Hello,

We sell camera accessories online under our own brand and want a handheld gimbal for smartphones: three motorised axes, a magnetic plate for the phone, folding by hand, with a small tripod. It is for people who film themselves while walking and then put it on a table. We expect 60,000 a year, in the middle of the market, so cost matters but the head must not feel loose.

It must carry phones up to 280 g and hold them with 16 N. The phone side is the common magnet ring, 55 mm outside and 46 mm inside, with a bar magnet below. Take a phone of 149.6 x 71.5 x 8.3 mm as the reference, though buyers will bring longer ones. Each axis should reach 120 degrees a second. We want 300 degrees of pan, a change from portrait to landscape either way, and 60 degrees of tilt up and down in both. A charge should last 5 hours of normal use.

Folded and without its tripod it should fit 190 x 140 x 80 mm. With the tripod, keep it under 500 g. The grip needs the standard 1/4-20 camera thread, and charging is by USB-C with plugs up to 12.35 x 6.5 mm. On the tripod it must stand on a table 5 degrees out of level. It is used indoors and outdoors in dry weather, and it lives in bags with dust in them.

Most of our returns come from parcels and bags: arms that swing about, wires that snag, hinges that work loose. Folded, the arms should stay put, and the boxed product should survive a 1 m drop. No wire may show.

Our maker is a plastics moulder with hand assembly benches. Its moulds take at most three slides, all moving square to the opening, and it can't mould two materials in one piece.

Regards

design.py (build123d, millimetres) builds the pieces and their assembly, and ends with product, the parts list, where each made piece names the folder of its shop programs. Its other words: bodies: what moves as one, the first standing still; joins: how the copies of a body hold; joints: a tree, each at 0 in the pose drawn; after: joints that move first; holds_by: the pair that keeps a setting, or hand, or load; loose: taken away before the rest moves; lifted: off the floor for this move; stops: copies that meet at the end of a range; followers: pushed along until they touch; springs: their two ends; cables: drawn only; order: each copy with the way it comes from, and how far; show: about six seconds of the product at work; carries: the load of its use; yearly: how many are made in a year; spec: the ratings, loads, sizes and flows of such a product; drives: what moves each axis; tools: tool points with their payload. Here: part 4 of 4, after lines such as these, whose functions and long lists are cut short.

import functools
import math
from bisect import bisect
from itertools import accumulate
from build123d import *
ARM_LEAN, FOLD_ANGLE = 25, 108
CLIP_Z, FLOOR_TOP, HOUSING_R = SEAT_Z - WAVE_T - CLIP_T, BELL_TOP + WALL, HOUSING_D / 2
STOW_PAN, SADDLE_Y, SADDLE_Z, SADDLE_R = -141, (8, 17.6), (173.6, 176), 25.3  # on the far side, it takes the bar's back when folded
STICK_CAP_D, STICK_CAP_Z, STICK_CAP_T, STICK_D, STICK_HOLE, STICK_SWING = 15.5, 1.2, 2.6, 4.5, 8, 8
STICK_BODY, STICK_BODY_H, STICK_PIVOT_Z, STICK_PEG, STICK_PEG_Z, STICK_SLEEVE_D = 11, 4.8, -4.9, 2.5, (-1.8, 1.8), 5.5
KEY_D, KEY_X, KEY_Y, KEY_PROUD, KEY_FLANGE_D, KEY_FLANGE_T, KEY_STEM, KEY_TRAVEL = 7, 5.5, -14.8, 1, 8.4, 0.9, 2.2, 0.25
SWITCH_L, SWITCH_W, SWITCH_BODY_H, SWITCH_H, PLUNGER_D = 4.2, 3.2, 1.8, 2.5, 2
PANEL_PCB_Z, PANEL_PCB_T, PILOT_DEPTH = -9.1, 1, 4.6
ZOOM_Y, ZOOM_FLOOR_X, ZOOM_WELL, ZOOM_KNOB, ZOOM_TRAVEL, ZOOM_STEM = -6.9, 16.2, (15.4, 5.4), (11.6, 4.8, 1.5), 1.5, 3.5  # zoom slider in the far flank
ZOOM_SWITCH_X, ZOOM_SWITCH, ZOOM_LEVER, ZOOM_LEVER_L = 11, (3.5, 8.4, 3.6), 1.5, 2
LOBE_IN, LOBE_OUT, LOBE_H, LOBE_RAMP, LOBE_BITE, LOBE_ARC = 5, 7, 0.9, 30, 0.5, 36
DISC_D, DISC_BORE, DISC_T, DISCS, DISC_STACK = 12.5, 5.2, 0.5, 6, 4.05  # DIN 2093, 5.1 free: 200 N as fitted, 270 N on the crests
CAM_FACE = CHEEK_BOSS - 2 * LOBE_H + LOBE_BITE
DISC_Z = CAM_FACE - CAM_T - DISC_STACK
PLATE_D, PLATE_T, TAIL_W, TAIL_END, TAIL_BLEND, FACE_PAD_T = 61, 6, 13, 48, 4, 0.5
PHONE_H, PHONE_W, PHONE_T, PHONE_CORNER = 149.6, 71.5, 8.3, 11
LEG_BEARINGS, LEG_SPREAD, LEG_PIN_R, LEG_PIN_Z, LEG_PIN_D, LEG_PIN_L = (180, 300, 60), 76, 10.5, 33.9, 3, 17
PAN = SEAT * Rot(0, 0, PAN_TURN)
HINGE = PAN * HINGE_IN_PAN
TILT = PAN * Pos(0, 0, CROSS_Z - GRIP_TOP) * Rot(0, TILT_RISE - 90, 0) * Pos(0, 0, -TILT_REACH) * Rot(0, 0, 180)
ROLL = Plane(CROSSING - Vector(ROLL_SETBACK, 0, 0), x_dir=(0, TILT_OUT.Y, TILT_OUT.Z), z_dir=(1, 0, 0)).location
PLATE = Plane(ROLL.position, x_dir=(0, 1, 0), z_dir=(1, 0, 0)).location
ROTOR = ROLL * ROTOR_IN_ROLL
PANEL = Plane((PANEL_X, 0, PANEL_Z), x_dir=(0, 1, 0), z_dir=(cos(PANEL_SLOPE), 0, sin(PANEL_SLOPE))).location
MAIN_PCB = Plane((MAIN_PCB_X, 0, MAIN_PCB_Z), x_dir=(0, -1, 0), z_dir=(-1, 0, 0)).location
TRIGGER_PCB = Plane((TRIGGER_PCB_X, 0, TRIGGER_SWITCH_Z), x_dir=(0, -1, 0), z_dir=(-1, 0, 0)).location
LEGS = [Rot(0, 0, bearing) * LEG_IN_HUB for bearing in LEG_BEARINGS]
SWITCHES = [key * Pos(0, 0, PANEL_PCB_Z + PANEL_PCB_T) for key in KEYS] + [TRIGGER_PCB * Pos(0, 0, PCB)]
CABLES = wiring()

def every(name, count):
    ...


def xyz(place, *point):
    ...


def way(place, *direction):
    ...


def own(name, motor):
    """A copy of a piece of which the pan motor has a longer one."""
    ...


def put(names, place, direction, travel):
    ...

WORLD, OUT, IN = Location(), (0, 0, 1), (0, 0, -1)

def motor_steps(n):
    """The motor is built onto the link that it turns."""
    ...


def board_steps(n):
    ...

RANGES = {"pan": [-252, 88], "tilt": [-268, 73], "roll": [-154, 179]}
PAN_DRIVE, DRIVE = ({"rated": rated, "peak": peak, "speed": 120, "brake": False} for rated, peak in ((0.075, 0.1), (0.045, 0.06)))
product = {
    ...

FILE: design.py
    "joints": [
        {"name": "pan", "type": "hinge", "on": "grip", "moves": "pan housing", "at": xyz(PAN, 0, 0, 0), "axis": way(PAN, *OUT), "range": RANGES["pan"]},
        {"name": "fold", "type": "hinge", "on": "pan housing", "moves": "main arm", "at": xyz(HINGE, 0, 0, 0), "axis": way(HINGE, *IN), "range": [0, FOLD_ANGLE],
         "holds_by": ["Sliding cam-1", "Fixed cam-1"], "after": {"pan": STOW_PAN, "tilt": RANGES["tilt"][0]}},  # folded, the tab in the catch locks tilt, and the bar in the grip's saddle locks pan
        # The same 200 N keep the barrel's rim flat on the bush up to 1.8 N m, so that the hinge neither rocks nor floats
        {"name": "cam", "type": "slide", "on": "main arm", "moves": "cam", "at": xyz(HINGE, 0, 0, CAM_FACE), "axis": way(HINGE, *IN), "range": [LOBE_BITE - LOBE_H, LOBE_BITE + 0.05]},
        {"name": "tilt", "type": "hinge", "on": "main arm", "moves": "roll arm", "at": xyz(TILT, 0, 0, 0), "axis": way(TILT, *OUT), "range": RANGES["tilt"]},
        {"name": "roll", "type": "hinge", "on": "roll arm", "moves": "plate", "at": xyz(ROLL, 0, 0, 0), "axis": way(ROLL, *OUT), "range": RANGES["roll"]},
        {"name": "phone", "type": "slide", "on": "plate", "moves": "phone", "at": xyz(PLATE, 0, 0, FLOOR_TOP + PLATE_T), "axis": way(PLATE, *OUT), "range": [0, 30], "loose": True},  # the magnets hold it
        *({"name": f"leg {n}", "type": "hinge", "on": "grip", "moves": f"leg {n}", "at": xyz(place, 0, 0, 0), "axis": way(place, 0, 1, 0), "range": [0, LEG_SPREAD], "lifted": True,
           "holds_by": [f"Leg washer-{2 * n}", "Tripod yoke-1"]} for n, place in enumerate(LEGS, 1)),
        # The switch's own spring returns a key; its foam pad gives about 0.3 more than this range
        *({"name": name, "type": "slide", "on": "grip", "moves": name, "at": xyz(place, 0, 0, SWITCH_H), "axis": way(place, *IN), "range": [0, KEY_TRAVEL],
           "holds_by": [f"Switch-{n}", f"Switch plunger-{n}"]} for n, (name, place) in enumerate(zip(("key 1", "key 2", "trigger"), SWITCHES), 1)),
        {"name": "stick", "type": "ball", "on": "grip", "moves": "stick", "at": xyz(PANEL, 0, 0, STICK_PIVOT_Z), "axis": way(PANEL, *OUT),
         "range": [-STICK_SWING, STICK_SWING], "holds_by": ["Joystick-1", "Joystick stick-1"]},  # it springs back to the middle and can't turn
        {"name": "zoom", "type": "slide", "on": "grip", "moves": "zoom", "at": xyz(PANEL, ZOOM_SWITCH_X, ZOOM_Y, PANEL_PCB_Z - ZOOM_SWITCH[2] / 2), "axis": way(PANEL, 0, 1, 0),
         "range": [-ZOOM_TRAVEL, ZOOM_TRAVEL], "holds_by": ["Zoom switch-1", "Zoom lever-1"]},
    ],
    "stops": [*({"joint": "fold", "at": at, "between": ["Main arm-1", "Pan housing-1"]} for at in (0, FOLD_ANGLE)),
              *({"joint": f"leg {n}", "at": at, "between": [f"Leg-{n}", "Tripod yoke-1"]} for n in (1, 2, 3) for at in (0, LEG_SPREAD))],
    "followers": [{"joint": "cam", "between": ["Sliding cam-1", "Fixed cam-1"], "toward": -1}],
    "springs": [{"copy": "Disc springs-1", "from": ["main arm", xyz(HINGE, 0, 0, DISC_Z)], "to": ["cam", xyz(HINGE, 0, 0, DISC_Z + DISC_STACK)]}],
    # With 280 g, tilt holds 0.02 N m. Pan holds nothing upright, and 0.06 N m with the grip level
    "drives": [{"joint": joint, "by": [own("Stator", n), own("Magnet ring", n)], **drive} for n, (joint, drive) in enumerate((("pan", PAN_DRIVE), ("tilt", DRIVE), ("roll", DRIVE)), 1)],
    "carries": [{"on": ["Plate-1"], "newtons": 2.75}],
    "tools": [{"on": "Plate-1", "at": xyz(PLATE, 0, 0, FLOOR_TOP + PLATE_T + PHONE_T / 2), "payload_kg": 0.28}],
    # Rails   VBUS  5 V, 1 A: USB-C socket, panel board, flat cable, TC4056A charger on the main board
    #         VBAT  3 to 4.2 V, 3.5 A in bursts: cell with its protection and thermistor, five-pin plug with two wires to each pole, 4 A fuse
    #         VM    8.4 V, 1.1 A: TPS61089 step-up converter on the main board, then a MOSFET and a 1.25 A fuse; the power key switches it off, and so stops all drives.
    #               100 uF at the bus's plug take what the windings give back
    #         3V3   a regulator on the main, motor and sensor boards, 0.1 A each; those on VM keep 4 V in hand at full load; a pin of the controller feeds the panel board, 7 mA
    # Bus     VM, GND, SDA, SCL (red, black, yellow, white on pins 1 to 4 at both ends) from board to board: main, pan, tilt, roll, sensor; wires and plugs bear 2 A.
    #         It lies loose in the three shafts, where it twists, and bends round the hinge pin
    # Motors  each has an STSPIN230 (10 V, 1.3 A) on the round board behind it, and three phase leads; 0.64 A gives the rated torque, also with a hot winding,
    #         and 0.85 A, what 8.4 V drives through winding, bridge and wires, the peak; the controller keeps what the three draw from VM under 1.1 A
    # Angles  two Hall sensors on each motor board read the ring magnet on the shaft; the BMI160 on the sensor board reads the plate
    # Hand    joystick, keys, zoom slider and lamps over the flat cable; the trigger over two wires to the panel board. There are no brakes and no fan
    "cables": CABLES,
    "order": [  # each lead is drawn through its shaft and windows with its plugs on, before the cover over it goes on
        {"group": "output", "steps": [
            {"put": ["Output ring-1"]}, *motor_steps(3), put("Sensor board-1", PLATE, OUT, 8), put("Plate-1", PLATE, OUT, 10), put(every("Plate screw", 3), PLATE, OUT, 8),
            put(["Backing ring-1", "Bar magnet-1"], PLATE, OUT, 6), put("Holding magnet-1", PLATE, OUT, 6), put("Face pad-1", PLATE, OUT, 5)]},
        {"group": "roll arm", "steps": [
            {"put": ["Roll arm-1"]}, *motor_steps(2), put("Roll housing-1", ROLL, OUT, 25), put(every("Arm screw", 3), ROTOR, (-1, 0, 0), 10),
            put("Bar cover-1", ROLL, OUT, 25),
            put("@output", ROLL, OUT, 30), *board_steps(3), put("Roll cover-1", ROLL, IN, 15)]},
        {"group": "head", "steps": [
            {"put": ["Pan housing-1"]}, *motor_steps(1), put("Motor seat-1", PAN, IN, 10), *board_steps(1),
            {"put": ["Wire bush-1"], "path": [way(HINGE, 0, 0, 3), way(PAN, 0, 0, 25)]}, put("Main arm-1", PAN, OUT, 30), put("Hinge pin-1", HINGE, IN, 28),
            *(put(name, HINGE, OUT, 16) for name in ("Spring shim-1", "Disc springs-1", "Sliding cam-1", "Fixed cam-1", "Hinge nut-1")),  # greased, and slack until the nut is drawn up
            put("@roll arm", TILT, OUT, 25), *board_steps(2), put("Arm cover-1", TILT, IN, 15),
            put("Pan cap-1", PAN, OUT, 15), put("Hinge cap-1", HINGE, OUT, 8), put("Hinge cap-2", HINGE, IN, 8)]},
        {"group": "trigger board", "steps": [{"put": ["Trigger board-1"]}, put(["Switch-3", "Switch plunger-3"], TRIGGER_PCB, OUT, 5)]},
        {"group": "panel board", "steps": [
            {"put": ["Panel board-1"]}, put("USB socket-1", PANEL, IN, 6), put(["Zoom switch-1", "Zoom lever-1"], PANEL, IN, 6), put(["Joystick-1", "Joystick stick-1"], PANEL, OUT, 6),
            *(put([f"Switch-{n}", f"Switch plunger-{n}"], PANEL, OUT, 5) for n in (1, 2))]},
        {"group": "rear", "steps": [
            {"put": ["Rear shell-1"]}, {"put": ["@panel board"], "path": [way(PANEL, 1.6, 0, 0), way(PANEL, 0, 0, -40)]}, put(every("Panel board screw", 3), PANEL, IN, 35),
            put("Main board-1", MAIN_PCB, OUT, 25), put(every("Main board screw", 4), MAIN_PCB, OUT, 25), put(every("Foam pad", 2), MAIN_PCB, OUT, 25)]},
        {"group": "tripod", "steps": [
            {"put": ["Tripod yoke-1"]}, *(step for n, place in enumerate(LEGS, 1) for step in (
                {"group": f"leg {n}", "steps": [{"put": [f"Leg-{n}"]}, put(f"Foot-{n}", WORLD, IN, 5), put(f"Leg washer-{2 * n - 1}", place, (0, -1, 0), 10), put(f"Leg washer-{2 * n}", place, (0, 1, 0), 10)]},
                put(f"@leg {n}", place, (1, 0, 0), 20), put(f"Leg pin-{n}", place, (0, 1, 0), 22))),
            put("Tripod bolt-1", WORLD, OUT, 8), put("Hub cover-1", WORLD, OUT, 25), put(every("Hub screw", 3), WORLD, IN, 10)]},
        {"put": ["Front shell-1"]}, put("Trigger-1", WORLD, (1, 0, 0), 45), put("Key pad-3", WORLD, (1, 0, 0), 35), put("@trigger board", WORLD, (1, 0, 0), 35), put(every("Trigger board screw", 2), WORLD, (1, 0, 0), 35),
        put(["Tripod nut-1", "Cell-1"], WORLD, (1, 0, 0), 25), put("@head", WORLD, (1, 0, 0), 60), put(every("Seat screw", 2), WORLD, (1, 0, 0), 25), put("@rear", WORLD, (1, 0, 0), 45),
        put(every("Shell screw", 2), WORLD, (-1, 0, 0), 26), put(every("Head screw", 2), WORLD, (1, 0, 0), 32), put("Grip pad-1", WORLD, (-1, 0, 0), 20),
        {"group": "panel", "steps": [{"put": ["Control panel-1"]}, put(["Light guide-1", *every("Key", 2)], PANEL, IN, 6), put(every("Key pad", 2), PANEL, IN, 6)]},
        put("@panel", PANEL, OUT, 15), put("Joystick cap-1", PANEL, OUT, 6), put("Zoom knob-1", PANEL, (1, 0, 0), 8), put("@tripod", WORLD, IN, 10), put("Phone-1", PLATE, OUT, 30),
    ],
    "show": [
        {"move": {"key 1": KEY_TRAVEL}, "seconds": 0.3}, {"move": {"key 1": 0}, "light": True, "seconds": 0.3},
        {"move": {"roll": 90}, "seconds": 1}, {"move": {"pan": 60, "tilt": 40, "stick.tilt": 6}, "seconds": 1.2},
        {"move": {"pan": -120, "tilt": -20, "stick.tilt": -6}, "seconds": 1.8}, {"move": {"pan": 0, "tilt": 0, "stick.tilt": 0}, "seconds": 1.2}, {"move": {"roll": 0}, "seconds": 1},
    ],
    # watts: the mean in use; holding the head with the grip level takes 2.2 W more, and bursts 9 W
    "spec": {"grams": 410, "volts": 3.7, "watts": 1.2, "run_hours": 5, "mates": [["Tripod nut-1", "1/4-20"]],
             "loads": [{"on": "Plate-1", "newtons": 16, "way": way(PLATE, *OUT)}]},  # the phone pulled straight off
}
